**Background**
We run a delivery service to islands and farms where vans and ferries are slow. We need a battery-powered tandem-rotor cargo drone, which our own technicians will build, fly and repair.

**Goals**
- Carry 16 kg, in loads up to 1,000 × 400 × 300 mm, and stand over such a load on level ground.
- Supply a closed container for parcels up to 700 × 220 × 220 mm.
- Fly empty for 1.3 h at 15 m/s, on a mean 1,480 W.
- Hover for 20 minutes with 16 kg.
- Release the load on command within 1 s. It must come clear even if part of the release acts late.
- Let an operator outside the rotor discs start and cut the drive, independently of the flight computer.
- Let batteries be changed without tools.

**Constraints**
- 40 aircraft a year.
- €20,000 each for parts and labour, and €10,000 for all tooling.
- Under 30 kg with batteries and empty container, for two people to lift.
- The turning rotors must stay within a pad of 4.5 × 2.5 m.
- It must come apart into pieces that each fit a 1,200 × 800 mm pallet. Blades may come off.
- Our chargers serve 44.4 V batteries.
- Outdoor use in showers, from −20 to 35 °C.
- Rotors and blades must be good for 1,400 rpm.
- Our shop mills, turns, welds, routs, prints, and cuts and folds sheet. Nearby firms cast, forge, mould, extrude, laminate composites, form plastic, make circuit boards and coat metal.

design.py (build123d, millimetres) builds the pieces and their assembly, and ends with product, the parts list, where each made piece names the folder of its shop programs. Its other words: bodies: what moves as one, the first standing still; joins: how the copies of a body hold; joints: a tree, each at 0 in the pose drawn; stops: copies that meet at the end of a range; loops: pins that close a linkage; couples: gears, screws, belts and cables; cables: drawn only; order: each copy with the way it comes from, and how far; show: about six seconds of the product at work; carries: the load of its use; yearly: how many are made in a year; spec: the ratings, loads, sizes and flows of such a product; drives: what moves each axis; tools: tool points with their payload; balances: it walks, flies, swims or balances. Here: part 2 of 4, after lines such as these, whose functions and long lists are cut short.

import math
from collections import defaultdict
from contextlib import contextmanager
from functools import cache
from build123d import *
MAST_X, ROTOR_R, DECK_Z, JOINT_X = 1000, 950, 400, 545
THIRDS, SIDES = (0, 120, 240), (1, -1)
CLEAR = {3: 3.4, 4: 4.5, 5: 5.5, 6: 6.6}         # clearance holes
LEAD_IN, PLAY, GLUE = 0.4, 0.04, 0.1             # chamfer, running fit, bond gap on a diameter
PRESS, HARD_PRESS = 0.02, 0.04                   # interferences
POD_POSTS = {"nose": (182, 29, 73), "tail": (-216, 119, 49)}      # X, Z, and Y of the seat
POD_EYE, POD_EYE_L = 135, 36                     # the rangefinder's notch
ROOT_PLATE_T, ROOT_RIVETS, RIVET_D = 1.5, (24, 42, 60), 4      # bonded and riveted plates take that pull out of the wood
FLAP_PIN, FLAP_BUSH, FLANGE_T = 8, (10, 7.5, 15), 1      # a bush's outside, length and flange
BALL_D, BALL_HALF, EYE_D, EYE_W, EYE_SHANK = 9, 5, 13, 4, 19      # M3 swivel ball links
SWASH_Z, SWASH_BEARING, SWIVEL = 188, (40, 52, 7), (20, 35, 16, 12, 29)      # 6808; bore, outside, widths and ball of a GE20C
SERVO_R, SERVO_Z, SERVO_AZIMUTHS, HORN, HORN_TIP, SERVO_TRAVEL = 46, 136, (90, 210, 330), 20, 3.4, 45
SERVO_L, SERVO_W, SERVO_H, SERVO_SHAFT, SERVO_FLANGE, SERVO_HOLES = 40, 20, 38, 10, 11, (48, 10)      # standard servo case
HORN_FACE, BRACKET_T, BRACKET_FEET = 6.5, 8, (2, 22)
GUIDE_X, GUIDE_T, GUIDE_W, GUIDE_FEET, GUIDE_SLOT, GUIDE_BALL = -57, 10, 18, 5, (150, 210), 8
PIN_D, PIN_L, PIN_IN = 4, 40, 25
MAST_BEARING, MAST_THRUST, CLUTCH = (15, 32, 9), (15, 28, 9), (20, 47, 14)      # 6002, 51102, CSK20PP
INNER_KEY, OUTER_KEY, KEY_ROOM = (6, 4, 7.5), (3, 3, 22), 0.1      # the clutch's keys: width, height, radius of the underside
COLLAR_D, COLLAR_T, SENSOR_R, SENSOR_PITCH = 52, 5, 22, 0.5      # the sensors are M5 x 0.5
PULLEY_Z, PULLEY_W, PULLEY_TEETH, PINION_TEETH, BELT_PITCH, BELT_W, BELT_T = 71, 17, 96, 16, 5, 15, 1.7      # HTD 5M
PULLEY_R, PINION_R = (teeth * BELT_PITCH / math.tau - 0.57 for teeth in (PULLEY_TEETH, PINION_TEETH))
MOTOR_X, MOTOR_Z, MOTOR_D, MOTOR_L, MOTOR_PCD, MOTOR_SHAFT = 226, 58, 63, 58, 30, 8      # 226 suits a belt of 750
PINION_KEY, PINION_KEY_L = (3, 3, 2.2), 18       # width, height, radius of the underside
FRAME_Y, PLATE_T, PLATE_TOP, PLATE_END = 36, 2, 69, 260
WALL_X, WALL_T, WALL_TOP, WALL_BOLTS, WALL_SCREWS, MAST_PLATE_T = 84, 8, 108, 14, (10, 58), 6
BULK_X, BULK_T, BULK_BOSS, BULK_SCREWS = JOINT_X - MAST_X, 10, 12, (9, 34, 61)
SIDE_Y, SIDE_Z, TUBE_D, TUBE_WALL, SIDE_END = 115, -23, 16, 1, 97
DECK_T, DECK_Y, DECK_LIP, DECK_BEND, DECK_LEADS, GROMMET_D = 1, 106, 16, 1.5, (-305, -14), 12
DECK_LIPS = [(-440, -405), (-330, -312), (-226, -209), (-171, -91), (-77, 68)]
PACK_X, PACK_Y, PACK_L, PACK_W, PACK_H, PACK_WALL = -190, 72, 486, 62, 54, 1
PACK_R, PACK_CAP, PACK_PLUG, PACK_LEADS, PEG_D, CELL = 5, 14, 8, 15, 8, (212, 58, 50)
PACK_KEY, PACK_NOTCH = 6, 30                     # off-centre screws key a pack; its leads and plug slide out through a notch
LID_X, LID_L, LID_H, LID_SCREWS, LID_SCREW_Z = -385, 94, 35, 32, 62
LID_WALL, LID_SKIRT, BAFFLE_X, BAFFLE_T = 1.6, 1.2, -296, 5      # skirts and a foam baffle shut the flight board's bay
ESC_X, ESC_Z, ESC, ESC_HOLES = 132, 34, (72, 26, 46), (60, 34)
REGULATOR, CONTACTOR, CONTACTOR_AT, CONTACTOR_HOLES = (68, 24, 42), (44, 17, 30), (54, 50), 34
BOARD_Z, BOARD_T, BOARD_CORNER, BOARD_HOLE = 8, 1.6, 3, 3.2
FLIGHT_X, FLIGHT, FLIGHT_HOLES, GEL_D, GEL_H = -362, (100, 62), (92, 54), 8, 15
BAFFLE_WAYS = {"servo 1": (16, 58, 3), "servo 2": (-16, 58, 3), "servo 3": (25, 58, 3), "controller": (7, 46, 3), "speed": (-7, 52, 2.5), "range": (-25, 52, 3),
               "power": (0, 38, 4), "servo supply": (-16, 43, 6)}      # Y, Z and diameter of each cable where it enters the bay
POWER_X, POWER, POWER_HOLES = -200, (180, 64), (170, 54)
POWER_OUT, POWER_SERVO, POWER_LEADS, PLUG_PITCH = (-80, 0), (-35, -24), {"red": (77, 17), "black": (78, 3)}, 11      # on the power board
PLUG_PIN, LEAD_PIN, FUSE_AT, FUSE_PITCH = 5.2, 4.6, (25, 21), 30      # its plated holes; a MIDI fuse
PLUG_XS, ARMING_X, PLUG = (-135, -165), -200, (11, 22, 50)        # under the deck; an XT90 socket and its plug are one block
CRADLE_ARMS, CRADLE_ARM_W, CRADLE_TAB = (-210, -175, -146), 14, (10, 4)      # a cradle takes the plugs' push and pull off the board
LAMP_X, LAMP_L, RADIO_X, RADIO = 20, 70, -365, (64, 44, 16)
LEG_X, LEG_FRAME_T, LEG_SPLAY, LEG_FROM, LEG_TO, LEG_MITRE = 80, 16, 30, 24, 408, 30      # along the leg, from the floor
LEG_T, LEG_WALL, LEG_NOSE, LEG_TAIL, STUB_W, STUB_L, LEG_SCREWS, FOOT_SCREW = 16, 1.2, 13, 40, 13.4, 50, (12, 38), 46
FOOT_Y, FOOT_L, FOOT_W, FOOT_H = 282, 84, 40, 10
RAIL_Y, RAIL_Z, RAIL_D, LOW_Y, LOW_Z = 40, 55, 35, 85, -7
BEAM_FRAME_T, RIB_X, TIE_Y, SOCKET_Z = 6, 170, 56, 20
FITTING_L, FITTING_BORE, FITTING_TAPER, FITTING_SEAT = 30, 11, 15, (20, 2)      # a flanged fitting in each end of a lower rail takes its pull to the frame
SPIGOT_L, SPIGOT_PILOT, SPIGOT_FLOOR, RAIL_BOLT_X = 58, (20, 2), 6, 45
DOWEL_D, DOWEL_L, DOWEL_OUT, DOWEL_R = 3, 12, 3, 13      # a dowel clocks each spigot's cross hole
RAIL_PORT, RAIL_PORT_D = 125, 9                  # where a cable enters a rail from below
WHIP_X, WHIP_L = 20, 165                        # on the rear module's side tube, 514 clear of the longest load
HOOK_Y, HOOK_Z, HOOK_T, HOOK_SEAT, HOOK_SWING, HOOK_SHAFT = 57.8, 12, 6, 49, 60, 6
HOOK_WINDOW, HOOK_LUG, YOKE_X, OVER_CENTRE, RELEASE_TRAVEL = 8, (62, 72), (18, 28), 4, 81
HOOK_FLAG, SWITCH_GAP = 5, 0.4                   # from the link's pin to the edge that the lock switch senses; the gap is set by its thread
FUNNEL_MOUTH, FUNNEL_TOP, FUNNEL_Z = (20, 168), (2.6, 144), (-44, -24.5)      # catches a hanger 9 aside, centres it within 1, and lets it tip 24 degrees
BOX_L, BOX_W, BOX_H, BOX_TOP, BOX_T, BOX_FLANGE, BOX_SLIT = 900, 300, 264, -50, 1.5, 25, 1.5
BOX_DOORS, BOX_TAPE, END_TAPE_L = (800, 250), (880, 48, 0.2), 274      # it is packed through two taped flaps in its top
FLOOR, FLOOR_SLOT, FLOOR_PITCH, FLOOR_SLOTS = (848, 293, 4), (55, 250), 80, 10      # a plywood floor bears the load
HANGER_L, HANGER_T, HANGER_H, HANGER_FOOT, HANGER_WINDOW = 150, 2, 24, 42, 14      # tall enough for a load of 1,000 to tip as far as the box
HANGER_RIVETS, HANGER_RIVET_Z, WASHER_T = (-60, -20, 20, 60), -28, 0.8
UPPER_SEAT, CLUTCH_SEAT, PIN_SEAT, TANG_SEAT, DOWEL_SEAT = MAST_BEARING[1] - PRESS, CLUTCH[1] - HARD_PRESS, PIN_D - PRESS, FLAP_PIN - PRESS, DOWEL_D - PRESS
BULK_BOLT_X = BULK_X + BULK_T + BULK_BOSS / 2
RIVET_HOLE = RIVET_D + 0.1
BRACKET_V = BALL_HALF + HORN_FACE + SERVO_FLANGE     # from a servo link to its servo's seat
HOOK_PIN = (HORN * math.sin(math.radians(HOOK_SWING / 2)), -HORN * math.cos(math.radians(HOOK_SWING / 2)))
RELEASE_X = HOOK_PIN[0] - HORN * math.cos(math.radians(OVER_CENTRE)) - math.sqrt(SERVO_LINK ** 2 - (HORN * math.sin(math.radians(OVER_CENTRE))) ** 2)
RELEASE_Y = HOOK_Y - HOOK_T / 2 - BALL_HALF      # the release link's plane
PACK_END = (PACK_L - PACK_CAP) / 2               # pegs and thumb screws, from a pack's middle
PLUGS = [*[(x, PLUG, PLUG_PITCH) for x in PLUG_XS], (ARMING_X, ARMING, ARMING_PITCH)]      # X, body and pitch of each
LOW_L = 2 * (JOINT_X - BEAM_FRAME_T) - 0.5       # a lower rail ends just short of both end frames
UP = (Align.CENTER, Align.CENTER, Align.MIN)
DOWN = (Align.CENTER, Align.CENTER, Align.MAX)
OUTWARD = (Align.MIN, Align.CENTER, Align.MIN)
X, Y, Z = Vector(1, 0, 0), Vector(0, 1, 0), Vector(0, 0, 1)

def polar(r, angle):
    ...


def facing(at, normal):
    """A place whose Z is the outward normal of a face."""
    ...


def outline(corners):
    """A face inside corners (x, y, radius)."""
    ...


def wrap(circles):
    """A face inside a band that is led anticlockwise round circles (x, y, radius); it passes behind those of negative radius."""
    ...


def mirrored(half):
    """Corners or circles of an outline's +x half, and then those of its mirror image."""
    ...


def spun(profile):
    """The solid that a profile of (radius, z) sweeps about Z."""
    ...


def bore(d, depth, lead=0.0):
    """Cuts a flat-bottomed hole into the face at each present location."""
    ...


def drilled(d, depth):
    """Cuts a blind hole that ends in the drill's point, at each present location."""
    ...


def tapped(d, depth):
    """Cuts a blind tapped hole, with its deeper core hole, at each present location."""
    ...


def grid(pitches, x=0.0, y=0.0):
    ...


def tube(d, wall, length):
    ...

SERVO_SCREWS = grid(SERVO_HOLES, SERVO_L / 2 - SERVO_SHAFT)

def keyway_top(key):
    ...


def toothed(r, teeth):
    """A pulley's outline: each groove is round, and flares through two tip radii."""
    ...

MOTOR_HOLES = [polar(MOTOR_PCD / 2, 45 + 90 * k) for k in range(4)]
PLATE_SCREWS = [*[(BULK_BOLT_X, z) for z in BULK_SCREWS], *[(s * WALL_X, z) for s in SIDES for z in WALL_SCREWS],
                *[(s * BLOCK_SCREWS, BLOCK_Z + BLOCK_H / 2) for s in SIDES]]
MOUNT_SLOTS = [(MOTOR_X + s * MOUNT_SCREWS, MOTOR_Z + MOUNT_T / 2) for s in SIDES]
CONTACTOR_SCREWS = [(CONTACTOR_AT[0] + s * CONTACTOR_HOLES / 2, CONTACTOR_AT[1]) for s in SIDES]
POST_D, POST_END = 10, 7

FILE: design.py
def side_plate_face():
    """Seen from the side, in the module's X and Z."""
    x, z, _ = POD_POSTS["tail"]
    with BuildSketch() as face:
        add(outline([(BULK_X + BULK_T, DECK_T, 0), (192, DECK_T, 10), (PLATE_END, 48, 8), (PLATE_END, PLATE_TOP, 4), (x + 24, PLATE_TOP, 12), (x + 7, z + 8, 7),
                     (x - 7, z + 8, 7), (x - 24, PLATE_TOP, 12), (BULK_X + BULK_T, PLATE_TOP, 0)]))
        for middle, long in ((-358, 104), (-264, 44), (-196, 72), (-124, 52), (-50, 42)):
            with Locations((middle, 34)):
                RectangleRounded(long, 40, 12, mode=Mode.SUBTRACT)
        with Locations((ESC_X, ESC_Z)):
            RectangleRounded(46, 34, 10, mode=Mode.SUBTRACT)
        with Locations((0, 48)):
            SlotOverall(38, 14, mode=Mode.SUBTRACT)
        with Locations((x, 84), (210, 40)):
            Circle(9, mode=Mode.SUBTRACT)
        with Locations(*PLATE_SCREWS):
            Circle(4.3 / 2, mode=Mode.SUBTRACT)
        with Locations(*MOUNT_SLOTS):
            SlotCenterToCenter(8, CLEAR[4], mode=Mode.SUBTRACT)      # tensions the belt
        with Locations(*grid(ESC_HOLES, ESC_X, ESC_Z), *CONTACTOR_SCREWS, *[(LID_X + s * LID_SCREWS, LID_SCREW_Z) for s in SIDES]):
            Circle(CLEAR[3] / 2, mode=Mode.SUBTRACT)
        with Locations(*[(x, z) for x, z, _ in POD_POSTS.values()]):
            Circle(POST_END / 2 + 0.15, mode=Mode.SUBTRACT)
        with Locations(*[(PACK_X + s * PACK_END, DECK_T + PACK_H / 2) for s in SIDES]):
            Circle(PEG_D / 2 + 0.3, mode=Mode.SUBTRACT)
        with Locations(*[(x, BOARD_Z - CRADLE_TAB[1] / 2) for x in CRADLE_ARMS]):
            Rectangle(CRADLE_TAB[0] + 0.3, CRADLE_TAB[1] + 0.3, mode=Mode.SUBTRACT)
    return face.sketch


@cache
def make_side_plate():
    with BuildPart() as plate:
        extrude(side_plate_face(), PLATE_T)
    return plate.part


@cache
def make_frame_wall():
    """One each side of the mast, between the side plates"""
    with BuildPart() as wall:
        with BuildSketch(Plane.YZ):
            add(outline(mirrored([(FRAME_Y, DECK_T, 0), (FRAME_Y, PLATE_TOP, 6), (20, WALL_TOP, 2)])))
            add(outline(mirrored([(29, 18, 4.5), (29, 50, 4.5), (20, 52, 2), (20, 74, 6), (13, WALL_TOP - 17, 4.5)])), mode=Mode.SUBTRACT)
        extrude(amount=WALL_T / 2, both=True)
        with Locations(*[facing((0, s * FRAME_Y, z), Y * s) for s in SIDES for z in WALL_SCREWS],
                       *[facing((0, s * WALL_BOLTS, z), way) for s in SIDES for z, way in ((DECK_T, -Z), (WALL_TOP, Z))]):
            tapped(4, 10)
    return wall.part


EYE_R, CROSS_BAR = TUBE_D / 2 + 3.5, 11          # round the tubes; depth of the cross bar


def side_eyes():
    with Locations(*[(s * SIDE_Y, SIDE_Z) for s in SIDES]):
        Circle((TUBE_D + GLUE) / 2, mode=Mode.SUBTRACT)


@cache
def make_bulkhead():
    """The module's inner end; origin in the face that meets the beam."""
    with BuildPart() as bulkhead:
        with BuildSketch(Plane.YZ):
            add(wrap(mirrored([(90, -24, -10), (SIDE_Y, SIDE_Z, EYE_R), (100, -10, 10), (76, 12, -12), (RAIL_Y, RAIL_Z, 18)])))
            side_eyes()
        extrude(amount=BULK_T / 2)
        with BuildSketch(Plane.YZ.offset(BULK_T / 2)):
            add(wrap(mirrored([(TIE_Y, LOW_Z, 6.5), (46, 10, -8), (46, 31, -8), (RAIL_Y, RAIL_Z + 1, 13)])))
        extrude(amount=BULK_T / 2)
        with BuildSketch(Plane.YZ):
            with Locations(*[(s * 49, 22) for s in SIDES]):
                SlotOverall(28, 12, rotation=90)
        extrude(amount=BULK_T, mode=Mode.SUBTRACT)
        with BuildSketch(Plane.YZ.offset(BULK_T)):
            add(outline(mirrored([(FRAME_Y, DECK_T, 0), (FRAME_Y, PLATE_TOP, 0), (21, PLATE_TOP, 0), (21, 9, 4.5)])))
        extrude(amount=BULK_BOSS)
        with BuildSketch(Plane.YZ.offset(1.5)):      # the pockets' floor keeps the wind and rain from the flight board
            with Locations((0, 49)):
                RectangleRounded(41, 32, 6)
            with Locations((0, 47.5)):
                RectangleRounded(56, 17, 4.5)
            with Locations(*[(s * 20.5, 21.5) for s in SIDES]):
                RectangleRounded(19, 15, 4.5)
        extrude(amount=BULK_T + BULK_BOSS, mode=Mode.SUBTRACT)
        with Locations(*[facing((0, s * RAIL_Y, RAIL_Z), -X) for s in SIDES]):
            bore(*SPIGOT_PILOT, LEAD_IN)
            bore(6, BULK_T)
        with Locations(*[facing((0, s * RAIL_Y, RAIL_Z - DOWEL_R), -X) for s in SIDES]):
            bore(DOWEL_SEAT, BULK_T)
        with Locations(*[facing((0, s * TIE_Y, LOW_Z), -X) for s in SIDES]):
            bore(CLEAR[5], BULK_T)
        with Locations(facing((0, 0, SOCKET_Z), -X)):
            bore(12, BULK_T)
        with Locations(*[facing((BULK_BOLT_X - BULK_X, s * FRAME_Y, z), Y * s) for s in SIDES for z in BULK_SCREWS]):
            tapped(4, 10)
        with Locations(*[facing((BULK_BOLT_X - BULK_X, s * WALL_BOLTS, DECK_T), -Z) for s in SIDES]):
            bore(4, 12)
    return bulkhead.part


def spigot_profiles():
    """Along Z from the bulkhead's face"""
    r, pilot, deep = RAIL_D / 2 - TUBE_WALL - 0.1, (SPIGOT_PILOT[0] - PLAY) / 2, SPIGOT_PILOT[1] - 0.2
    return ([(pilot - 0.3, -deep), (pilot, 0.3 - deep), (pilot, 0), (r, 0), (r, SPIGOT_L - 4), (r - 1, SPIGOT_L)],
            [(CLEAR[6] / 2, -deep), (CLEAR[6] / 2, SPIGOT_FLOOR), (14.5, SPIGOT_FLOOR), (14.5, SPIGOT_L)])


@cache
def make_spigot():
    outside, inside = spigot_profiles()
    with BuildPart() as spigot:
        add(spun(outside + inside[::-1]))
        with Locations(facing((RAIL_D, 0, RAIL_BOLT_X), X)):
            bore(CLEAR[6], 2 * RAIL_D)
        with Locations(facing((-DOWEL_R, 0, 0), -Z)):
            drilled(DOWEL_D + 0.1, DOWEL_OUT + 0.3)
    return spigot.part


@cache
def make_cross_bar():
    with BuildPart() as bar:
        with BuildSketch(Plane.YZ):
            add(wrap(mirrored([(88, -CROSS_BAR - 12, -12), (SIDE_Y, SIDE_Z, EYE_R), (100, -10, 10)])))
            side_eyes()
        extrude(amount=WALL_T / 2, both=True)
        with Locations(*[(0, s * WALL_BOLTS, 0) for s in SIDES]):
            bore(CLEAR[4], CROSS_BAR)
    return bar.part


def on_leg(along, across=0.0):
    """Y and Z of a point on the +Y leg."""
    up, out = polar(1, 90 + LEG_SPLAY), polar(1, LEG_SPLAY)
    return FOOT_Y + along * up[0] + across * out[0], -DECK_Z + along * up[1] + across * out[1]


def beside_leg(z, across):
    """The point at that height and that distance from the leg's axis."""
    return on_leg((z - on_leg(0, across)[1]) / math.cos(math.radians(LEG_SPLAY)), across)


LEG_BAR, KNEE_HOLE, EYE_BOLTS = 21, 10, (10, -12)      # depth of the leg frame's bar, a lightening hole, and Y spacing and Z of the rangefinder's screws


@cache
def make_leg_frame():
    half, tip = STUB_W / 2, LEG_TO - STUB_L
    with BuildPart() as frame:
        with BuildSketch(Plane.YZ):
            add(wrap(mirrored([(*beside_leg(-LEG_BAR - 8, -19), -8), (*on_leg(LEG_TO + 11, -8), 3), (*on_leg(LEG_TO, -half - 5), -5), (*on_leg(tip + 2, 2 - half), 2),
                               (*on_leg(tip + 2, half - 2), 2), (*on_leg(LEG_TO, half + 5), -5), (*on_leg(LEG_TO + 11, 8), 3), (*beside_leg(-21, 16), -5),
                               (SIDE_Y, SIDE_Z, EYE_R), (100, -10, 10)])))
            with Locations(*[(s * 38, -LEG_BAR / 2) for s in SIDES]):
                SlotOverall(36, 12, mode=Mode.SUBTRACT)
            with Locations(*[(s * 66, -21) for s in SIDES]):
                Circle(KNEE_HOLE / 2, mode=Mode.SUBTRACT)
            side_eyes()
        extrude(amount=LEG_FRAME_T / 2, both=True)
        with BuildSketch(Plane.YZ.offset(-LEG_FRAME_T / 2)):      # the arms to the tubes are half as thick
            with Locations(*[(s * (SIDE_Y + 2), -12) for s in SIDES]):
                Rectangle(70, 46)
        extrude(amount=LEG_FRAME_T / 2, mode=Mode.SUBTRACT)
        with Locations(*[(WALL_X - LEG_X, s * WALL_BOLTS, 0) for s in SIDES]):
            bore(CLEAR[4], LEG_BAR)
        with Locations(*[facing((LEG_FRAME_T / 2, s * EYE_BOLTS[0] / 2, EYE_BOLTS[1]), X) for s in SIDES]):
            tapped(3, 8)
        for s in SIDES:
            with Locations(*[facing((0, s * y, z), (0, s * polar(1, LEG_SPLAY)[0], polar(1, LEG_SPLAY)[1])) for y, z in (on_leg(LEG_TO - d, half) for d in LEG_SCREWS)]):
                bore(4, STUB_W)
    return frame.part


def leg_section():
    """A streamlined tube with one web; the stub's cell is at the origin and the nose at +X."""
    half, flat = LEG_T / 2, LEG_FRAME_T / 2 + 0.2
    with BuildSketch() as section:
        for inset, mode in ((0, Mode.ADD), (LEG_WALL, Mode.SUBTRACT)):
            h, tail = half - inset, (-LEG_TAIL + 4.5 * inset, 1.3 - 0.15 * inset)
            with BuildLine():
                Spline((LEG_NOSE - inset, 0), (flat + 0.72 * (LEG_NOSE - flat - inset), 0.72 * h), (flat - 1, h), tangents=((0, 1), (-1, 0)))
                Line((flat - 1, h), (-flat, h))
                TangentArc((-flat, h), tail, tangent=(-1, 0))
                Line(tail, (tail[0], 0))
                mirror(about=Plane.XZ)
            make_face(mode=mode)
        with Locations((-flat - LEG_WALL / 2, 0)):
            Rectangle(LEG_WALL, LEG_T - LEG_WALL)
    return section.sketch


def leg_mitre():
    return Plane((0, 0, LEG_FROM), z_dir=(math.sin(math.radians(LEG_MITRE)), 0, math.cos(math.radians(LEG_MITRE))))


@cache
def make_leg():
    """Along Z from the floor."""
    with BuildPart() as leg:
        extrude(leg_section(), LEG_TO)
        split(bisect_by=leg_mitre())
        with Locations(*[facing((0, LEG_T / 2, z), Y) for z in (FOOT_SCREW, *(LEG_TO - d for d in LEG_SCREWS))]):
            bore(CLEAR[4], LEG_T)
    return leg.part


@cache
def make_foot_left():
    """Origin on the floor; the plug leans in toward -Y."""
    lean = Rot(LEG_SPLAY, 0, 0)
    with BuildPart() as ankle:
        with BuildSketch(Plane.XY.offset(5)):
            with Locations((-1, 0)):
                RectangleRounded(26, LEG_T, 5)
        extrude(amount=LEG_FROM + 8)
        split(bisect_by=leg_mitre(), keep=Keep.BOTTOM)
        with BuildSketch(Plane.XY.offset(8)):
            RectangleRounded(LEG_FRAME_T - 0.2, STUB_W - 0.3, 1.5)
        extrude(amount=FOOT_SCREW + 4)
        chamfer(edges().group_by(Axis.Z)[-1], 1)
        with Locations(facing((0, LEG_T / 2, FOOT_SCREW), Y)):
            bore(CLEAR[4], LEG_T)
    with BuildPart() as foot:
        for z, share in ((0, 0.88), (0.35 * FOOT_H, 1), (FOOT_H, 0.62)):
            with BuildSketch(Plane.XY.offset(z)):
                Ellipse(FOOT_L / 2 * share, FOOT_W / 2 * share)
        loft()
        add(lean * ankle.part)
    return foot.part


@cache
def make_foot_right():
    return mirror(make_foot_left(), Plane.XZ)


@cache
def make_side_tube():
    return tube(TUBE_D, TUBE_WALL, SIDE_END - BULK_X)


DECK_FROM, DECK_TO = BULK_X + BULK_T, LEG_X + LEG_FRAME_T / 2 + 2
DECK_FLAT = DECK_Y - DECK_T - DECK_BEND          # half the width between the lips' bends
STANDOFFS, GEL_MOUNTS = grid(POWER_HOLES, POWER_X), grid(FLIGHT_HOLES, FLIGHT_X)


def deck_face():
    with BuildSketch() as face:
        add(outline([(DECK_FROM, -DECK_FLAT, 3), (DECK_TO, -DECK_FLAT, 3), (DECK_TO, DECK_FLAT, 3), (DECK_FROM, DECK_FLAT, 3)]))
        with Locations(*[(PACK_X + k * 86, s * PACK_Y) for k in range(-2, 3) for s in SIDES]):
            SlotOverall(76, 44, mode=Mode.SUBTRACT)
        with Locations(*[(PACK_X, s * DECK_FLAT) for s in SIDES]):
            Rectangle(PACK_NOTCH, 2 * (DECK_FLAT - PACK_Y), mode=Mode.SUBTRACT)
        Circle(COLLAR_D / 2 + 2, mode=Mode.SUBTRACT)
        with Locations(*[(s * 54, 0) for s in SIDES]):
            RectangleRounded(32, 48, 10, mode=Mode.SUBTRACT)
        for x, size, _ in PLUGS:
            with Locations((x, 0)):
                RectangleRounded(size[0] + 5, size[1] + 5, 2, mode=Mode.SUBTRACT)
        with Locations(DECK_LEADS):
            Circle(GROMMET_D / 2, mode=Mode.SUBTRACT)      # the lamps' and the radio's leads
        with Locations(*[(x, s * WALL_BOLTS) for x in (BULK_BOLT_X, -WALL_X, WALL_X) for s in SIDES], *grid((2 * PACK_END, 2 * (PACK_Y - PACK_KEY)), PACK_X)):
            Circle(CLEAR[4] / 2, mode=Mode.SUBTRACT)
        with Locations(*STANDOFFS):
            Circle(2.1, mode=Mode.SUBTRACT)
        with Locations(*GEL_MOUNTS):
            Circle(CLEAR[3] / 2, mode=Mode.SUBTRACT)
    return face.sketch


def bent_strip(corners, thick, radius):
    """The section of a sheet that is bent square at the inner corners of its outer face; the sheet lies to the left of that path."""
    points = [Vector(*p) for p in corners]
    lefts = [Z.cross((b - a).normalized()) * thick for a, b in zip(points, points[1:])]
    inner = [points[0] + lefts[0], *(p + a + b for p, a, b in zip(points[1:], lefts, lefts[1:])), points[-1] + lefts[-1]]
    ends = (0, len(points) - 1)
    return outline([(p.X, p.Y, 0 if k in ends else radius + thick) for k, p in enumerate(points)]
                   + [(p.X, p.Y, 0 if k in ends else radius) for k, p in enumerate(inner[::-1])])


@cache
def make_deck():
    lip = bent_strip([(DECK_Y, -DECK_LIP), (DECK_Y, DECK_T), (DECK_FLAT - 1, DECK_T)], DECK_T, DECK_BEND)
    with BuildPart() as deck:
        extrude(deck_face(), DECK_T)
        for start, end in DECK_LIPS:
            with BuildSketch(Plane.YZ.offset(start)):
                add(lip)
                mirror(about=Plane.YZ)
            extrude(amount=end - start, dir=X)
    return deck.part


def post_profile(which):
    """From the middle to one end"""
    end = POD_POSTS[which][2]
    return [(POST_D / 2, FRAME_Y), (POST_END / 2, FRAME_Y), (POST_END / 2, end - 0.3), (POST_END / 2 - 0.3, end)]


def fairing_post(which):
    half = post_profile(which)
    end = half[-1][1]
    with BuildPart() as post:
        add(spun([(0, -end), *[(r, -z) for r, z in half[::-1]], *half, (0, end)]))
        with Locations(*[facing((0, 0, s * end), Z * s) for s in SIDES]):
            tapped(4, 10)
    return post.part


@cache
def make_nose_post():
    return fairing_post("nose")


@cache
def make_tail_post():
    return fairing_post("tail")


GNSS, GNSS_Z = (46, 36, 10), 16                  # the antenna, and its height in the lid


@cache
def make_avionics_lid():
    """Origin on the side plates' top edges. Its apron reaches from the bulkhead to the baffle, and its skirts cover the plates' windows."""
    wide, skirt = 2 * (FRAME_Y + PLATE_T), FRAME_Y - 0.2
    back, front = BULK_X + BULK_T / 2 + 0.3 - LID_X, BAFFLE_X - LID_X
    with BuildPart() as lid:
        for inset, mode in ((0, Mode.ADD), (LID_WALL, Mode.SUBTRACT)):
            with BuildPart(mode=mode):
                Box(LID_L - 2 * inset, wide - 2 * inset, LID_H - inset, align=UP)
                fillet(edges().group_by(Axis.Z)[-1], 14 - inset)
        with BuildSketch():
            with Locations((back, 0)):
                Rectangle(front + BAFFLE_T - back, wide, align=(Align.MIN, Align.CENTER))
            Rectangle(LID_L - 2 * LID_WALL, 2 * (skirt - LID_SKIRT), mode=Mode.SUBTRACT)
        extrude(amount=LID_WALL)
        with Locations(*[(-LID_SCREWS - 3, s * (skirt - LID_SKIRT / 2), 0) for s in SIDES]):
            Box(front + LID_SCREWS + 2.8, LID_SKIRT, PLATE_TOP - DECK_T - 0.3, align=(Align.MIN, Align.CENTER, Align.MAX))
        with Locations(*[(x, y, LID_WALL) for x, y in grid((2 * LID_SCREWS, 2 * skirt - 9))]):
            Box(10, 9, PLATE_TOP - LID_SCREW_Z + 6, align=DOWN)
        with Locations((0, 0, LID_H - 1)):
            Box(GNSS[0] - 6, GNSS[1] - 6, LID_H - 1 - GNSS_Z - GNSS[2], align=DOWN)
            with Locations((0, 0, -0.6)):
                Box(GNSS[0] - 14, GNSS[1] - 14, LID_H, align=DOWN, mode=Mode.SUBTRACT)
        with Locations(*[facing((x, y, LID_SCREW_Z - PLATE_TOP), Y * y) for x, y in grid((2 * LID_SCREWS, 2 * FRAME_Y))]):
            bore(2.3, 10)
    return lid.part


def baffle_face():
    """In the module's Y and Z."""
    with BuildSketch() as face:
        with Locations((0, DECK_T)):
            Rectangle(2 * FRAME_Y, PLATE_TOP - DECK_T, align=(Align.CENTER, Align.MIN))
        for y, z, d in BAFFLE_WAYS.values():
            with Locations((y, z)):
                Circle(d / 2, mode=Mode.SUBTRACT)
    return face.sketch


@cache
def make_foam_baffle():
    """Each cable is pressed down a single cut into its hole"""
    with BuildPart() as baffle:
        extrude(Plane.YZ * baffle_face(), BAFFLE_T)
        with Locations(*[(0, y, z) for y, z, _ in BAFFLE_WAYS.values()]):
            Box(BAFFLE_T, 0.15, PLATE_TOP, align=OUTWARD, mode=Mode.SUBTRACT)
    return baffle.part


@cache
def make_plug_cradle():
    """Holds the three sockets. It stands on the deck, and its tabs lie in the side plates"""
    start, end = CRADLE_ARMS[0] - CRADLE_ARM_W / 2, max(PLUG_XS) + PLUG[0] / 2 + 2
    with BuildPart() as cradle:
        with BuildSketch(Plane.XY.offset(DECK_T)):
            with Locations((start, 0)):
                Rectangle(end - start, PLUG[1] + 10, align=(Align.MIN, Align.CENTER))
            with Locations(*[(x, 0) for x in CRADLE_ARMS]):
                Rectangle(CRADLE_ARM_W, 2 * FRAME_Y - 0.4)
            for x, size, _ in PLUGS:
                with Locations((x, 0)):
                    RectangleRounded(size[0] + 2 * GLUE, size[1] + 2 * GLUE, 2, mode=Mode.SUBTRACT)
        extrude(amount=BOARD_Z - DECK_T)
        with Locations(*[(x, s * FRAME_Y, BOARD_Z) for x in CRADLE_ARMS for s in SIDES]):
            Box(CRADLE_TAB[0], 2 * PLATE_T, CRADLE_TAB[1], align=DOWN)
    return cradle.part


RANGER, RANGER_Z = (30, 22, 20), -66             # the rangefinder, and the height of its lenses


@cache
def make_rangefinder_bracket():
    """Origin on the leg frame's outer face"""
    reach, seat = POD_EYE - LEG_X - LEG_FRAME_T / 2, RANGER_Z + RANGER[2]
    with BuildPart() as bracket:
        with BuildSketch(Plane.XZ):
            add(outline([(0, -5, 0), (0, -22, 0), (reach - 24, seat, 3), (reach + 16, seat, 0), (reach + 16, seat + 4, 0), (reach - 22, seat + 4, 3), (4, -20, 3), (4, -5, 0)]))
        extrude(amount=RANGER[1] / 2, both=True)
        with Locations(*[facing((4, s * EYE_BOLTS[0] / 2, EYE_BOLTS[1]), X) for s in SIDES]):
            bore(CLEAR[3], 4)
        with Locations(*[(reach + s * 10, 0, seat + 4) for s in SIDES]):
            bore(CLEAR[3], 4)
    return bracket.part


# ================================================================ battery packs
CASE_L = PACK_L - 2 * PACK_CAP


@cache
def make_pack_case():
    with BuildPart() as case:
        with BuildSketch(Plane.YZ):
            RectangleRounded(PACK_W, PACK_H, PACK_R)
            RectangleRounded(PACK_W - 2 * PACK_WALL, PACK_H - 2 * PACK_WALL, PACK_R - PACK_WALL, mode=Mode.SUBTRACT)
        extrude(amount=CASE_L / 2, both=True)
        with Locations(facing((0, 0, -PACK_H / 2), -Z)):
            bore(PACK_LEADS, 2 * PACK_WALL)
    return case.part


@cache
def make_pack_cap():
    """Origin at the case's end. Its peg enters the side plate, and a thumb screw locks it to the deck."""
    wide, high = PACK_W - 2 * PACK_WALL - 0.3, PACK_H - 2 * PACK_WALL - 0.3
    with BuildPart() as cap:
        with BuildSketch(Plane.YZ):
            RectangleRounded(PACK_W, PACK_H, PACK_R)
        extrude(amount=PACK_CAP)
        fillet(edges().group_by(Axis.X)[-1], 2)
        with BuildSketch(Plane.YZ):
            RectangleRounded(wide, high, 4)
        extrude(amount=-PACK_PLUG)
        with BuildSketch(Plane.YZ.offset(-PACK_PLUG)):
            RectangleRounded(wide - 4, high - 4, 3)
            with Locations(*[(-PACK_KEY, s * high / 2) for s in SIDES]):
                Rectangle(11, 22, mode=Mode.SUBTRACT)
        extrude(amount=PACK_PLUG + PACK_CAP - 2, mode=Mode.SUBTRACT)
        with Locations(facing((PACK_CAP / 2, -PACK_W / 2, 0), -Y)):
            add(spun([(0, -1), (PEG_D / 2, -1), (PEG_D / 2, 6), (PEG_D / 2 - 1.2, 8), (0, 8)]))
        with Locations(*[facing((PACK_CAP / 2, -PACK_KEY, s * PACK_H / 2), Z * s) for s in SIDES]):
            bore(5, 9)
    return cap.part


# ================================================================ circuit boards
def bare_board(size, holes, terminals=()):
    with BuildPart() as board:
        with BuildSketch():
            RectangleRounded(*size, BOARD_CORNER)
            with Locations(*grid(holes)):
                Circle(BOARD_HOLE / 2, mode=Mode.SUBTRACT)
            for d, spots in terminals:
                with Locations(*spots):
                    Circle(d / 2, mode=Mode.SUBTRACT)
        extrude(amount=BOARD_T)
    return board.part


@cache
def make_flight_board():
    return bare_board(FLIGHT, FLIGHT_HOLES)


@cache
def make_power_board():
    pins = [(x - POWER_X, s * pitch / 2) for x, _, pitch in PLUGS for s in SIDES] + [(FUSE_AT[0] + s * FUSE_PITCH / 2, FUSE_AT[1]) for s in SIDES]
    return bare_board(POWER, POWER_HOLES, [(PLUG_PIN, pins), (LEAD_PIN, POWER_LEADS.values())])


# ================================================================ beam, release and box
@cache
def make_upper_rail():
    with BuildPart() as rail:
        add(tube(RAIL_D, TUBE_WALL, 2 * JOINT_X))
        with Locations(*[facing((RAIL_D, 0, z), X) for z in (RAIL_BOLT_X, 2 * JOINT_X - RAIL_BOLT_X)]):
            bore(CLEAR[6], 2 * RAIL_D)
        with Locations(*[facing((-RAIL_D, 0, z), -X) for z in (RAIL_PORT, 2 * JOINT_X - RAIL_PORT)]):
            bore(RAIL_PORT_D, RAIL_D)
    return rail.part


@cache
def make_lower_rail():
    return tube(TUBE_D, TUBE_WALL, LOW_L)


def fitting_profiles():
    """Along Z from the flange's seat; the wall thins toward the tip, which spares the end of the bond."""
    r, hole, flange, thick = TUBE_D / 2 - TUBE_WALL - GLUE, FITTING_BORE / 2, FITTING_SEAT[0] / 2 - 0.2, FITTING_SEAT[1] - 0.2
    neck, eye = (TUBE_D + GLUE + HARD_PRESS) / 2, BEAM_FRAME_T - FITTING_SEAT[1]
    return ([(flange, -thick), (flange, 0), (neck, 0), (neck, eye - 0.6), (neck - 0.3, eye), (r, eye), (r, FITTING_L - 1), (r - 0.3, FITTING_L)],
            [(hole, -thick), (hole, FITTING_L - FITTING_TAPER), (r - 0.8, FITTING_L)])


@cache
def make_rail_fitting():
    """Its neck is pressed into the end frame; the rail is bonded to it with toughened epoxy on bare, etched faces"""
    outside, inside = fitting_profiles()
    with BuildPart() as fitting:
        add(spun(outside + inside[::-1]))
    return fitting.part


@cache
def make_beam_frame():
    with BuildPart() as frame:
        with BuildSketch(Plane.YZ):
            add(wrap(mirrored([(LOW_Y, LOW_Z, EYE_R), (RAIL_Y, RAIL_Z, RAIL_D / 2 + 3.5)])))
            add(wrap(mirrored([(43, -9, 4.5), (TIE_Y - 1, LOW_Z + 1, -6.5), (70, 6, 4.5), (57.5, 29.5, 4.5), (RAIL_Y, RAIL_Z, -21.5), (12, 64, 6.5)])), mode=Mode.SUBTRACT)
            with Locations(*[(s * RAIL_Y, RAIL_Z) for s in SIDES]):
                Circle((RAIL_D + GLUE) / 2, mode=Mode.SUBTRACT)
            with Locations(*[(s * LOW_Y, LOW_Z) for s in SIDES]):
                Circle((TUBE_D + GLUE) / 2, mode=Mode.SUBTRACT)
            with Locations(*[(s * TIE_Y, LOW_Z) for s in SIDES]):
                Circle(5 / 2, mode=Mode.SUBTRACT)
        extrude(amount=BEAM_FRAME_T / 2, both=True)
        with Locations(*[facing((BEAM_FRAME_T / 2, s * LOW_Y, LOW_Z), X) for s in SIDES]):
            bore(*FITTING_SEAT)
            with Locations((0, 0, -FITTING_SEAT[1])):
                bore(TUBE_D + GLUE, BEAM_FRAME_T, LEAD_IN)
    return frame.part


RELEASE_Z = HOOK_Z + HOOK_PIN[1]                 # the release servo's shaft and the lock switch


@cache
def make_hook_carrier():
    """Origin under the hooks' shaft, X outward."""
    near, far = YOKE_X
    seat = RELEASE_Y - BRACKET_V
    half, low = FUNNEL_MOUTH[0] / 2 + 2.5, FUNNEL_Z[0]
    with BuildPart() as carrier:
        with BuildSketch(Plane.YZ.offset(near)):
            with Locations((0, LOW_Z - 1)):
                Rectangle(2 * LOW_Y, 22)
            with Locations((-22, LOW_Z - 1)):
                SlotOverall(62, 10, mode=Mode.SUBTRACT)
        extrude(amount=far - near)
        with BuildSketch(Plane.YZ.offset(-8)):
            with Locations(*[(s * LOW_Y, LOW_Z) for s in SIDES]):
                Circle(TUBE_D / 2 + 5.5)
        extrude(amount=far + 8)
        for s in SIDES:                          # cheeks: they bear the shaft, and hold the ends of the hanger's funnel
            with BuildSketch(Plane.XZ.offset(-s * sum(HOOK_LUG) / 2)):
                add(outline([(-9, HOOK_Z + 9, 8), (-half, LOW_Z - 12, 0), (-half, low, 0), (half, low, 0), (far, LOW_Z - 12, 0), (far, 3, 0), (7, HOOK_Z + 9, 8)]))
            extrude(amount=(HOOK_LUG[1] - HOOK_LUG[0]) / 2, both=True)
            with BuildSketch(Plane.YZ):
                add(outline([(s * HOOK_LUG[0], low, 0), (s * (FUNNEL_MOUTH[1] / 2 + 3), low, 0), (s * (FUNNEL_TOP[1] / 2 + 5), LOW_Z - 12, 0), (s * HOOK_LUG[0], LOW_Z - 12, 0)]))
            extrude(amount=half, both=True)
        for z, size in zip(FUNNEL_Z, (FUNNEL_MOUTH, FUNNEL_TOP)):
            with BuildSketch(Plane.XY.offset(z)):
                Rectangle(*size)
        loft(mode=Mode.SUBTRACT)
        with BuildSketch(Plane.XZ.offset(-seat)):    # the servo's cradle
            left, right, top, floor = RELEASE_X - SERVO_SHAFT - 0.4, RELEASE_X - SERVO_SHAFT + SERVO_L + 0.4, RELEASE_Z + 10, RELEASE_Z - SERVO_W / 2 - 0.4
            add(outline([(left - 9, top, 2), (left - 9, floor - 10, 4), (near + 1, floor - 10, 0), (near + 1, 3, 0), (right + 10, top, 0), (right, top, 0), (right, floor, 0),
                         (left, floor, 0), (left, top, 0)]))
        extrude(amount=BRACKET_T + 2)
        with BuildSketch(Plane.YZ.offset(RELEASE_X + HORN - 0.5)):      # the horn rests on this stop, past dead centre
            outer, rest = RELEASE_Y - BALL_HALF - 0.5, RELEASE_Z - polar(HORN, OVER_CENTRE)[1] - HORN_TIP - 0.02
            add(outline([(seat, floor, 0), (seat, floor - 10, 0), (outer, floor - 10, 5), (outer, rest, 0), (outer - 5, rest, 0), (outer - 5, floor, 0)]))
        extrude(amount=10)
        with Locations(*[facing((-8, s * LOW_Y, LOW_Z), -X) for s in SIDES]):
            bore(TUBE_D + 0.3, far + 8, 0.6)
        with Locations(facing((0, HOOK_LUG[1], HOOK_Z), Y)):
            bore(HOOK_SHAFT + 2, 2 * HOOK_LUG[1])
        with Locations(*[facing((RELEASE_X + x, seat, RELEASE_Z + z), Y) for x, z in SERVO_SCREWS]):
            bore(2.3, BRACKET_T + 2)
        with Locations(facing((HOOK_PIN[0], seat, RELEASE_Z), Y)):
            bore(8, BRACKET_T + 2)               # lets the key reach the link's screw
        with Locations(facing((far, HOOK_Y, RELEASE_Z), X)):
            bore(4.5, far - near)                # the lock switch forms its own thread
    return carrier.part


HOOK_SHAFT_L, SHAFT_FLAT = 2 * HOOK_LUG[1] + 2, 0.6


@cache
def make_hook_shaft():
    """Along Z, with a flat for each hook's set screw"""
    with BuildPart() as shaft:
        Cylinder((HOOK_SHAFT - PLAY) / 2, HOOK_SHAFT_L)
        chamfer(edges().filter_by(GeomType.CIRCLE), LEAD_IN)
        with Locations(*[(HOOK_SHAFT - SHAFT_FLAT, 0, s * HOOK_Y) for s in SIDES]):
            Box(HOOK_SHAFT, HOOK_SHAFT, HOOK_T, mode=Mode.SUBTRACT)
    return shaft.part


@cache
def make_hook():
    """Origin on its shaft. The seat lies square under the shaft, so the load has no lever to open it; the tip's ramp lifts a low box"""
    x, y = HOOK_PIN
    with BuildPart() as hook:
        with BuildSketch():
            add(outline([(-7, 10, 5), (-16, -HOOK_SEAT - 7, 7), (15, -HOOK_SEAT - 7, 1), (15, -HOOK_SEAT - 4, 1), (5, -HOOK_SEAT, 2), (-7, -HOOK_SEAT, 2.2), (-6, y - 13, 6),
                         (x + HOOK_FLAG, y - 4, 4), (x + HOOK_FLAG, y + 4, 4), (7, 10, 5)]))
            with Locations((0.5, y + 1)):
                Circle(HOOK_WINDOW / 2, mode=Mode.SUBTRACT)
        extrude(amount=HOOK_T / 2, both=True)
        with Locations((0, 0, HOOK_T / 2)):
            bore(HOOK_SHAFT, HOOK_T, LEAD_IN)
            with Locations(HOOK_PIN):
                bore(3, HOOK_T)
        with Locations(facing((0, 10, 0), Y)):
            bore(3, 10)
    return hook.part

def hanger_face():
    """In Y and Z from the box's top."""
    end = HANGER_L / 2
    with BuildSketch() as face:
        add(outline(mirrored([(end, -HANGER_FOOT, 3), (end, HANGER_H - 5, 0), (end - 3, HANGER_H, 0)])))
        with Locations(*[(s * HOOK_Y, 0) for s in SIDES]):
            RectangleRounded(HANGER_WINDOW, HOOK_Z - HOOK_SEAT - BOX_TOP, 1, align=(Align.CENTER, Align.MIN), mode=Mode.SUBTRACT)
        with Locations(*[(y, HANGER_RIVET_Z) for y in HANGER_RIVETS]):
            Circle(RIVET_HOLE / 2, mode=Mode.SUBTRACT)
    return face.sketch


@cache
def make_box_hanger():
    with BuildPart() as hanger:
        extrude(Plane.YZ * hanger_face(), HANGER_T / 2, both=True)
    return hanger.part


BOX_FOLD = 2 * BOX_T                             # a crease's outer radius
BOX_TAB = HANGER_L / 2 + 3                       # where an end's top flanges begin, beside the hanger


def box_top_cuts():
    """The slits round the two flaps, and a notch for each hanger."""
    with BuildSketch() as cuts:
        Rectangle(BOX_DOORS[0], BOX_SLIT)
        with Locations(*[(s * BOX_DOORS[0] / 2, 0) for s in SIDES]):
            Rectangle(BOX_SLIT, BOX_DOORS[1])
        with Locations(*[(s * BOX_L / 2, 0) for s in SIDES]):
            Rectangle(2 * (BOX_T + HANGER_T + 0.2), HANGER_L + 1)
    return cuts.sketch


@cache
def make_cargo_box():
    """Origin in the middle of its top; one blank wraps round the top and both sides, to a seam underneath."""
    seam = BOX_SLIT / 2
    sides = bent_strip([(seam, -BOX_H), (BOX_W / 2, -BOX_H), (BOX_W / 2, 0), (-BOX_W / 2, 0), (-BOX_W / 2, -BOX_H), (-seam, -BOX_H)], BOX_T, BOX_T)
    with BuildPart() as box:
        extrude(Plane.YZ * sides, BOX_L / 2, both=True)
        extrude(box_top_cuts(), -BOX_T, mode=Mode.SUBTRACT)
    return box.part


@cache
def make_box_end():
    """Origin in its outer face, level with the box's top; its flanges are glued into the box on all four sides."""
    wide, top, low = BOX_W / 2 - BOX_T, -BOX_T, BOX_T - BOX_H
    with BuildPart() as end:
        with BuildSketch(Plane.XY.offset(low + BOX_FOLD)):
            add(bent_strip([(-BOX_FLANGE, -wide), (0, -wide), (0, wide), (-BOX_FLANGE, wide)], BOX_T, BOX_T))
        extrude(amount=top - low - 2 * BOX_FOLD)
        with BuildSketch(Plane.XZ):
            add(bent_strip([(-BOX_FLANGE, low), (0, low), (0, low + BOX_FLANGE)], BOX_T, BOX_T))
        extrude(amount=wide - BOX_FOLD, both=True)
        for s in SIDES:
            with BuildSketch(Plane.XZ.offset(s * BOX_TAB)):
                add(bent_strip([(0, top - BOX_FLANGE), (0, top), (-BOX_FLANGE, top)], BOX_T, BOX_T))
            extrude(amount=s * (wide - BOX_FOLD - BOX_TAB))
        Box(BOX_T, HANGER_L, BOX_FLANGE, align=(Align.MAX, Align.CENTER, Align.MAX))
        with Locations(*[facing((0, y, HANGER_RIVET_Z), X) for y in HANGER_RIVETS]):
            bore(RIVET_HOLE, BOX_T)
    return end.part


def box_floor_face():
    with BuildSketch() as face:
        RectangleRounded(*FLOOR[:2], 5)
        with GridLocations(FLOOR_PITCH, 0, FLOOR_SLOTS, 1):
            RectangleRounded(*FLOOR_SLOT, 12, mode=Mode.SUBTRACT)
    return face.sketch


@cache
def make_box_floor():
    """Its slats span from side to side, across the box's seam"""
    with BuildPart() as floor:
        extrude(box_floor_face(), FLOOR[2])
    return floor.part


# ================================================================ bought parts
HEADS = {"ISO4762": {3: 5.5, 4: 7, 5: 8.5, 6: 10}, "ISO7380": {3: 5.7, 4: 7.6, 5: 9.5, 6: 10.5}}
KEYS, NUTS = {3: 2.5, 4: 3, 5: 4, 6: 5}, {4: (7, 3.2, 5), 6: (10, 5.2, 7)}


@cache
def screw(kind, d, length):
    r, tip = d / 2, 0.12 * d
    rim = HEADS[kind][d] / 2 if kind in HEADS else r
    head = {"ISO4762": [(rim, 0), (rim, 0.9 * d), (0.9 * rim, d)], "ISO7380": [(rim, 0), (rim, 0.08 * d), (0.88 * rim, 0.24 * d), (0.45 * rim, 0.55 * d)], "ISO4026": []}[kind]
    top = head[-1][1] if head else 0
    with BuildPart() as part:
        add(spun([(0, -length), (r - tip, -length), (r, tip - length), (r, 0), *head, (0, top)]))
        with BuildSketch(Plane.XY.offset(top)):
            RegularPolygon(KEYS[d] / 2 * {"ISO4762": 1, "ISO7380": 0.76, "ISO4026": 0.6}[kind], 6, major_radius=False)
        extrude(amount=-0.4 * d, mode=Mode.SUBTRACT)
    return part.part


@cache
def tapping_screw():
    return spun([(0, -9.5), (0.3, -9.5), (1.45, -7.2), (1.45, 0), (2.75, 0), (2.75, 1.4), (1.8, 2.4), (0, 2.4)])


@cache
def locknut(d):
    flats, hexagon, high = NUTS[d]
    with BuildPart() as nut:
        with BuildSketch():
            RegularPolygon(flats / 2, 6, major_radius=False)
        extrude(amount=hexagon)
        Cone(0.48 * flats, 0.4 * flats, high, align=UP)
        Hole(d / 2)
    return nut.part


@cache
def ring(bore_d, outside, width):
    return tube(outside, (outside - bore_d) / 2, width)


@cache
def rod(d, length, downward=False):
    return Solid.make_cylinder(d / 2, length, Plane((0, 0, -length * downward)))


def inner_ring(size):
    d, outside, width = size
    return ring(d, round(d + 0.32 * (outside - d), 1), width)


def outer_ring(size):
    d, outside, width = size
    return ring(round(d + 0.32 * (outside - d), 1) + 0.1, outside, width)


@cache
def shaft_washer(size):
    """Of a thrust bearing, with the balls in their cage."""
    d, outside, high = size
    return spun([(d / 2, 0), (outside / 2 - 0.15, 0), (outside / 2 - 0.15, 0.3 * high), (outside / 2 - 0.8, 0.3 * high), (outside / 2 - 0.8, 0.7 * high),
                 (d / 2 + 0.8, 0.7 * high), (d / 2 + 0.8, 0.3 * high), (d / 2, 0.3 * high)])


@cache
def housing_washer(size):
    d, outside, high = size
    return spun([(d / 2 + 0.2, 0.7 * high), (outside / 2, 0.7 * high), (outside / 2, high), (d / 2 + 0.2, high)])


@cache
def clutch():
    """Both rings as one, with their keyways."""
    with BuildPart() as rings:
        add(ring(*CLUTCH))
        Box(keyway_top(INNER_KEY), INNER_KEY[0], CLUTCH[2], align=OUTWARD, mode=Mode.SUBTRACT)
        add(parallel_key(OUTER_KEY), mode=Mode.SUBTRACT)
    return rings.part


@cache
def parallel_key(size, length=CLUTCH[2]):
    wide, high, r = size
    return Solid.make_box(high, wide, length, Plane((r, -wide / 2, 0)))


def ball_ring(ball, bore_d, half):
    with BuildPart() as part:
        Sphere(ball / 2)
        Box(ball, ball, 2 * half, mode=Mode.INTERSECT)
        Hole(bore_d / 2)
    return part.part


@cache
def link_ball():
    with BuildPart() as ball:
        Sphere(BALL_D / 2)
        Cylinder(2.3, 2 * BALL_HALF)
        Hole(1.52)
    return ball.part


@cache
def ball_socket(outside, width, ball, shank=0):
    """The ring round a ball whose axis is Z; a link's shank points along +X."""
    with BuildPart() as socket:
        Cylinder(outside / 2, width)
        if shank:
            with Locations(Plane.YZ):
                add(spun([(0, 5), (1.9, 5), (1.9, 7), (2.9, 10), (2.9, shank), (1.5, shank), (1.5, 8.5), (0, 8.5)]))
        Sphere(ball / 2 + 0.03, mode=Mode.SUBTRACT)
    return socket.part


@cache
def swivel_ball():
    return ball_ring(SWIVEL[4], SWIVEL[0], SWIVEL[2] / 2)


@cache
def guide_ball():
    return ball_ring(GUIDE_BALL, PIN_D + PLAY, 3.3)


@cache
def servo_case():
    """Standard servo, the output along +Z from the origin."""
    middle = SERVO_L / 2 - SERVO_SHAFT
    with BuildPart() as case:
        with BuildSketch():
            with Locations((middle, 0)):
                RectangleRounded(SERVO_L, SERVO_W, 2.5)
        extrude(amount=-SERVO_H)
        with Locations((middle, 0, -SERVO_FLANGE)):
            Box(SERVO_HOLES[0] + 6, SERVO_W - 2, 2.5, align=UP)
        with Locations(*SERVO_SCREWS):
            bore(3.6, SERVO_H)
        bore(6.06, 6)
        with Locations((0, 0, -6)):
            bore(9, 2.1)
    return case.part


def spline(high):
    """A servo's 25-tooth spline, drawn as a hexagon"""
    return Solid.extrude(Face(Wire.make_polygon([(*polar(3, 60 * k), 0) for k in range(6)])), Z * high)


@cache
def servo_output():
    with BuildPart() as output:
        add(spun([(0, -8.05), (4.4, -8.05), (4.4, -6.05), (3, -6.05), (3, 1.5), (0, 1.5)]))
        add(spline(4.5))
        with Locations((0, 0, 4.5)):
            bore(3, 6)
    return output.part


@cache
def servo_horn():
    with BuildPart() as horn:
        with BuildSketch(Plane.XY.offset(1.5)):
            add(wrap([(0, 0, 5.5), (HORN, 0, HORN_TIP)]))
        extrude(amount=HORN_FACE - 1.5)
        add(spline(4.5), mode=Mode.SUBTRACT)
        Hole(1.6)
        with Locations((HORN, 0)):
            Hole(1.5)
    return horn.part


@cache
def motor_stator():
    """Origin in the mounting face: four M4 on a circle of 30, and a pilot of 16."""
    with BuildPart() as stator:
        add(spun([(4.02, 3), (7.98, 3), (7.98, 0), (MOTOR_D / 2, 0), (MOTOR_D / 2, -9), (12, -9), (12, -13), (26, -13), (26, -49), (12, -49), (12, -52), (4.02, -52)]))
        with Locations(*MOTOR_HOLES):
            bore(4, 8)
    return stator.part


PINION_TOP, PINION_SCREW = PULLEY_Z + PULLEY_W + 9, PULLEY_Z + PULLEY_W + 5


@cache
def motor_rotor():
    r, top = MOTOR_SHAFT / 2, PINION_TOP - MOTOR_Z
    with BuildPart() as rotor:
        add(spun([(0, top), (r, top), (r, 5), (r + 2, 5), (r + 2, 3.05), (r, 3.05), (r, -52.05), (11, -52.05), (11, -54), (26.5, -54), (26.5, -10), (MOTOR_D / 2, -10),
                  (MOTOR_D / 2, 3 - MOTOR_L), (MOTOR_D / 2 - 3, -MOTOR_L), (0, -MOTOR_L)]))
        with Locations((0, r + 0.5, top)):
            Box(MOTOR_SHAFT, 2, 10, align=DOWN, mode=Mode.SUBTRACT)
        with Locations((0, 0, PULLEY_Z - MOTOR_Z)):
            add(parallel_key(PINION_KEY, PINION_KEY_L), mode=Mode.SUBTRACT)
    return rotor.part


@cache
def pinion():
    with BuildPart() as wheel:
        with BuildSketch():
            add(toothed(PINION_R, PINION_TEETH))
        extrude(amount=PULLEY_W)
        with Locations((0, 0, -0.5), (0, 0, PULLEY_W + 0.5)):
            Cylinder(PINION_R + 2.5, 1)
        Cylinder(9, PINION_TOP - PULLEY_Z, align=UP)
        Hole(MOTOR_SHAFT / 2)
        Box(keyway_top(PINION_KEY), PINION_KEY[0], 4 * PULLEY_W, align=(Align.MIN, Align.CENTER, Align.CENTER), mode=Mode.SUBTRACT)
        with Locations(facing((0, 9, PINION_SCREW - PULLEY_Z), Y)):
            bore(4, 9)
    return wheel.part


@cache
def belt():
    """Its teeth are not drawn"""
    with BuildPart() as band:
        with BuildSketch():
            add(wrap([(0, 0, PULLEY_R + BELT_T), (MOTOR_X, 0, PINION_R + BELT_T)]))
            add(wrap([(0, 0, PULLEY_R), (MOTOR_X, 0, PINION_R)]), mode=Mode.SUBTRACT)
        extrude(amount=BELT_W)
    return band.part


@cache
def block(long, wide, high, radius=2.0, holes=()):
    """A cased unit standing on Z = 0, with M3 holes in that face."""
    with BuildPart() as unit:
        with BuildSketch():
            RectangleRounded(long, wide, radius)
        extrude(amount=high)
        if holes:
            with Locations(*[facing((x, y, 0), -Z) for x, y in holes]):
                bore(3, 8)
    return unit.part


ESC_TAPS, RANGER_TAPS, CONTACTOR_TAPS = tuple(grid(ESC_HOLES)), ((10, 0), (-10, 0)), tuple((s * CONTACTOR_HOLES / 2, 0) for s in SIDES)


@cache
def finned_unit(size, taps):
    """Its sizes are along X, Y and Z as it stands on a side plate."""
    long, high, wide = size
    with BuildPart() as unit:
        add(block(long, wide, high, 3, taps))
        with GridLocations(0, 6, 1, wide // 6), Locations((0, 0, high)):
            Box(long, 3.5, 6, align=DOWN, mode=Mode.SUBTRACT)
    return unit.part


GEL_TAP = 5.5


@cache
def gel_mount():
    return spun([(1.5, 0), (GEL_D / 2, 0), (GEL_D / 2, GEL_H), (1.5, GEL_H), (1.5, GEL_H - GEL_TAP), (0, GEL_H - GEL_TAP), (0, GEL_TAP), (1.5, GEL_TAP)])


@cache
def rangefinder():
    with BuildPart() as unit:
        add(block(*RANGER, 5, RANGER_TAPS))
        with Locations(*[(s * 7, 0, RANGER[2]) for s in SIDES]):
            bore(11, 1.5, 0.8)
    return unit.part


@cache
def barrel_sensor():
    """M5 x 0.5, the sensing face at Z = 0."""
    return spun([(0, 0), (2.5, 0), (2.5, 21), (3.5, 21), (3.5, 25), (0, 25)])


@cache
def joint_socket():
    """M12 x 1 panel socket; Z = 0 is the panel's face."""
    return spun([(0, -BULK_T - 4), (6, -BULK_T - 4), (6, 0), (7.5, 0), (7.5, 2), (6, 2), (6, 11), (0, 11)])


@cache
def joint_plug():
    return spun([(6, 0), (7.5, 0), (7.5, 14), (6.5, 14), (6.5, 32), (4, 40), (0, 40), (0, 8), (6, 8)])


@cache
def cell_block():
    with BuildPart() as cells:
        Box(*CELL, align=UP)
        fillet(edges().filter_by(Axis.X), 4)
    return cells.part


@cache
def thumb_screw():
    return spun([(0, -8), (2, -8), (2, 0), (4, 0), (4, 2), (6, 2), (6, 5), (0, 5)])


@cache
def flanged_bush(d, outside, length, flange):
    """Z = 0 is the face under the flange; it is drawn as much over size as it presses."""
    r, end = (outside + HARD_PRESS) / 2, length - FLANGE_T
    return spun([(d / 2, -FLANGE_T), (flange / 2, -FLANGE_T), (flange / 2, 0), (r, 0), (r, end), (d / 2, end)])


@cache
def tube_plug():
    r = (TUBE_D - GLUE) / 2 - TUBE_WALL
    return spun([(0, -10), (r, -10), (r, 0), (TUBE_D / 2, 0), (TUBE_D / 2 - 1, 1.2), (0, 1.2)])


@cache
def grommet(hole, wall):
    """The wall lies above Z = 0, and the smaller lip below it."""
    r = hole / 2
    return spun([(r - 2, -2), (r, -2), (r + 1, 0), (r, 0), (r, wall), (r + 2, wall), (r + 1, wall + 2), (r - 2, wall + 2)])


@cache
def rail_grommet():
    """As it lies in the underside of a rail along X; origin on the rail's axis."""
    along, lip = Plane.YZ.offset(-RAIL_PORT_D), 1.5
    wall = along * tube(RAIL_D, TUBE_WALL, 2 * RAIL_PORT_D) - rod(RAIL_PORT_D, RAIL_D, True)
    with BuildPart() as bush:
        with BuildSketch():
            Circle(RAIL_PORT_D / 2 + 1)
            Circle(RAIL_PORT_D / 2 - lip, mode=Mode.SUBTRACT)
        extrude(amount=-RAIL_D)
        add(along * tube(RAIL_D + 2 * lip, TUBE_WALL + 2 * lip, 2 * RAIL_PORT_D), mode=Mode.INTERSECT)
        add(wall, mode=Mode.SUBTRACT)
    return bush.part


@cache
def cable_clip(d, *reaches):
    """On an adhesive foot, for cables along X at those heights."""
    low, high = min(reaches), max(reaches)
    with BuildPart() as clip:
        Box(13, 13, 1.5, align=UP)
        with BuildSketch(Plane.YZ):
            Rectangle(3, low, align=(Align.CENTER, Align.MIN))
            with Locations((0, (low + high) / 2)):
                for wide, mode in ((d + 2.6, Mode.ADD), (d + 0.2, Mode.SUBTRACT)):
                    RectangleRounded(wide, wide + high - low, wide / 2 - 0.1, mode=mode)
        extrude(amount=2.5, both=True)
    return clip.part


@cache
def lamp():
    """Lies along X on a tube, and shines toward +Y."""
    with BuildPart() as light:
        with Locations((0, TUBE_D / 2 + 1, 0)):
            Box(LAMP_L, 10, 12)
        fillet(edges().group_by(Axis.Y)[-1], 3.5)
        Cylinder((TUBE_D + GLUE) / 2, LAMP_L, rotation=(0, 90, 0), mode=Mode.SUBTRACT)
    return light.part


@cache
def whip():
    """Hangs from a collar on a tube along X."""
    with BuildPart() as antenna:
        Cylinder(TUBE_D / 2 + 2.5, 14, rotation=(0, 90, 0))
        add(spun([(0, 0), (5, 0), (5, -55), (6, -57), (6, -85), (4.5, -88), (2.5, -WHIP_L), (0, -WHIP_L)]))
        Cylinder((TUBE_D + GLUE) / 2, 14, rotation=(0, 90, 0), mode=Mode.SUBTRACT)
    return antenna.part


@cache
def rivet(grip):
    dome = [(3.5 * math.cos(a), 2.4 * math.sin(a)) for a in (0, 0.4, 0.8, 1.2)]
    return spun([(0, 2.4), *dome[::-1], (RIVET_D / 2, 0), (RIVET_D / 2, -grip), *[(r, -grip - z) for r, z in dome], (0, -grip - 2.4)])


@cache
def pack_insert():
    return spun([(2, 0), (2.5, 0), (2.5, -8), (2, -8)])


@cache
def end_tape():
    """Along Y over the slit at the flaps' ends; it passes over the middle tape"""
    _, wide, thick = BOX_TAPE
    with BuildPart() as tape:
        Box(wide, END_TAPE_L, thick, align=UP)
        Box(wide, wide + 2 * thick, 2 * thick, align=UP)
        Box(wide, wide, thick, align=UP, mode=Mode.SUBTRACT)
    return tape.part


# ================================================================ where each copy goes, and in what order
class Plan:
    """Collects the copies as they are fitted: their places, bodies, joins and steps of assembly."""

    def __init__(self):
        self.places, self.bodies = defaultdict(list), defaultdict(list, frame=[])
        self.steps, self.joins, self.base = [], [], Location()

    def point(self, *p):
        return [round(v, 4) for v in (self.base * Pos(*p)).position]

    def way(self, direction):
        return [round(v, 6) for v in (self.base * Pos(Vector(direction).normalized())).position - self.base.position]

    def path(self, *moves):
        return [[v * move.length for v in self.way(move)] for move in moves]

    def copy(self, piece, place=Location(), body="frame"):
        self.places[piece].append(self.base * place)
        name = f"{piece}-{len(self.places[piece])}"
        self.bodies[body].append(name)
        return name

    def put(self, names, way=None, travel=30, **more):
        self.steps.append({"put": names, **({"from": self.way(way), "travel": travel} if way else {}), **more})

    def fit(self, piece, place=Location(), way=None, travel=30, body="frame", join=None, to=(), **more):
        name = self.copy(piece, place, body)
        self.put([name], way, travel, **more)
        self.joins += [[name, other, join] for other in to]
        return name

    def drive_in(self, piece, spots, way, travel=30, body="frame"):
        """Fasteners that come the same way, their heads toward it."""
        names = [self.copy(piece, facing(spot, way), body) for spot in spots]
        self.put(names, way, travel)
        return names

    def bearing(self, piece, place, way, travel, inner, outer, seat=None, shaft=None, join="glue"):
        """Glue is retaining compound."""
        rings = self.copy(f"{piece} inner ring", place, inner), self.copy(f"{piece} outer ring", place, outer)
        self.put(list(rings), way, travel)
        self.joins += [[name, other, join] for name, other in zip(rings, (shaft, seat)) if other]
        return rings

    @contextmanager
    def at(self, place):
        before, self.base = self.base, self.base * place
        yield
        self.base = before

    @contextmanager
    def aside(self, name, way=None, travel=30, **more):
        """What is fitted inside is built aside, and then goes in as one."""
        outer, self.steps = self.steps, []
        yield
        outer.append({"group": name, "steps": self.steps})
        self.steps = outer
        self.put([f"@{name}"], way, travel, **more)


plan = Plan()
joints, loops, couples, drives, stops = [], [], [], [], []
MODULES = {"front": Pos(-MAST_X, 0, DECK_Z) * Rot(0, 0, 180), "rear": Pos(MAST_X, 0, DECK_Z)}
HOOKS_OPEN = {f"{end} release": -RELEASE_TRAVEL for end in MODULES}
ALONG_X = Plane.YZ.location                      # turns a piece's Z to X
M4, M4_LONG = "Frame screw, thread lock", "Screw M4x14, thread lock"
M3, FAIRING_SCREW = "Screw M3x8, nylon patch", "Fairing screw, nylon patch"


def joint(name, kind, on, at, axis, **more):
    """Rotors and motors turn all round. Other joints without a range go only as far as the servos' links take them"""
    joints.append({"name": name, "type": kind, "on": on, "moves": name, "at": plan.point(at), "axis": plan.way(axis), **more})


def ball_link(name, rod_piece, ends, axes, bodies, *moves):
    """A threaded rod with a swivel end on each of two bodies; the first end is a joint, the second closes a loop."""
    run = (ends[1] - ends[0]).normalized()
    with plan.aside(name, path=plan.path(*moves)):
        plan.fit(rod_piece, facing((ends[0] + ends[1]) / 2 + run * ROD_L[rod_piece] / 2, run), body=name)
        for end, axis, body, along in zip(ends, axes, bodies, (run, -run)):
            eye = Plane(end, x_dir=along, z_dir=axis - along * axis.dot(along)).location
            plan.put([plan.copy("Link end", eye, name), plan.copy("Link ball", facing(end, axis), body)], -along, 15)
    joint(name, "ball", bodies[0], ends[0], run)
    loops.append({"between": [name, bodies[1]], "type": "ball", "at": plan.point(ends[1]), "axis": plan.way(axes[1])})
    ball_screw(ends[0], axes[0], bodies[0])


def ball_screw(at, axis, body, travel=18):
    plan.drive_in("Ball screw, thread lock", [at + axis * BALL_HALF], axis, travel, body)


def servo(name, on_seat, way, screw_piece, horn_angle, travel):
    """A servo in its own axes, with its horn."""
    with plan.at(on_seat):
        parts = [plan.copy("Servo case"), plan.copy("Servo output", Rot(0, 0, horn_angle), name)]
        plan.put(parts, way, 35)
        plan.drive_in(screw_piece, [(x, y, 2.5 - SERVO_FLANGE) for x, y in SERVO_SCREWS], Z, 22)
        horn = plan.fit("Servo horn", Rot(0, 0, horn_angle), Z, 8, name)
        plan.drive_in("Screw M3x6, thread lock", [(0, 0, HORN_FACE)], Z, 10, name)
        joint(name, "hinge", "frame", (0, 0, 0), Z, range=travel)
    drives.append({"joint": name, "by": parts, "rated": 3, "peak": 6, "speed": 600})
    return horn


ROD_L = {"Servo rod": 25, "Pitch rod": 45}
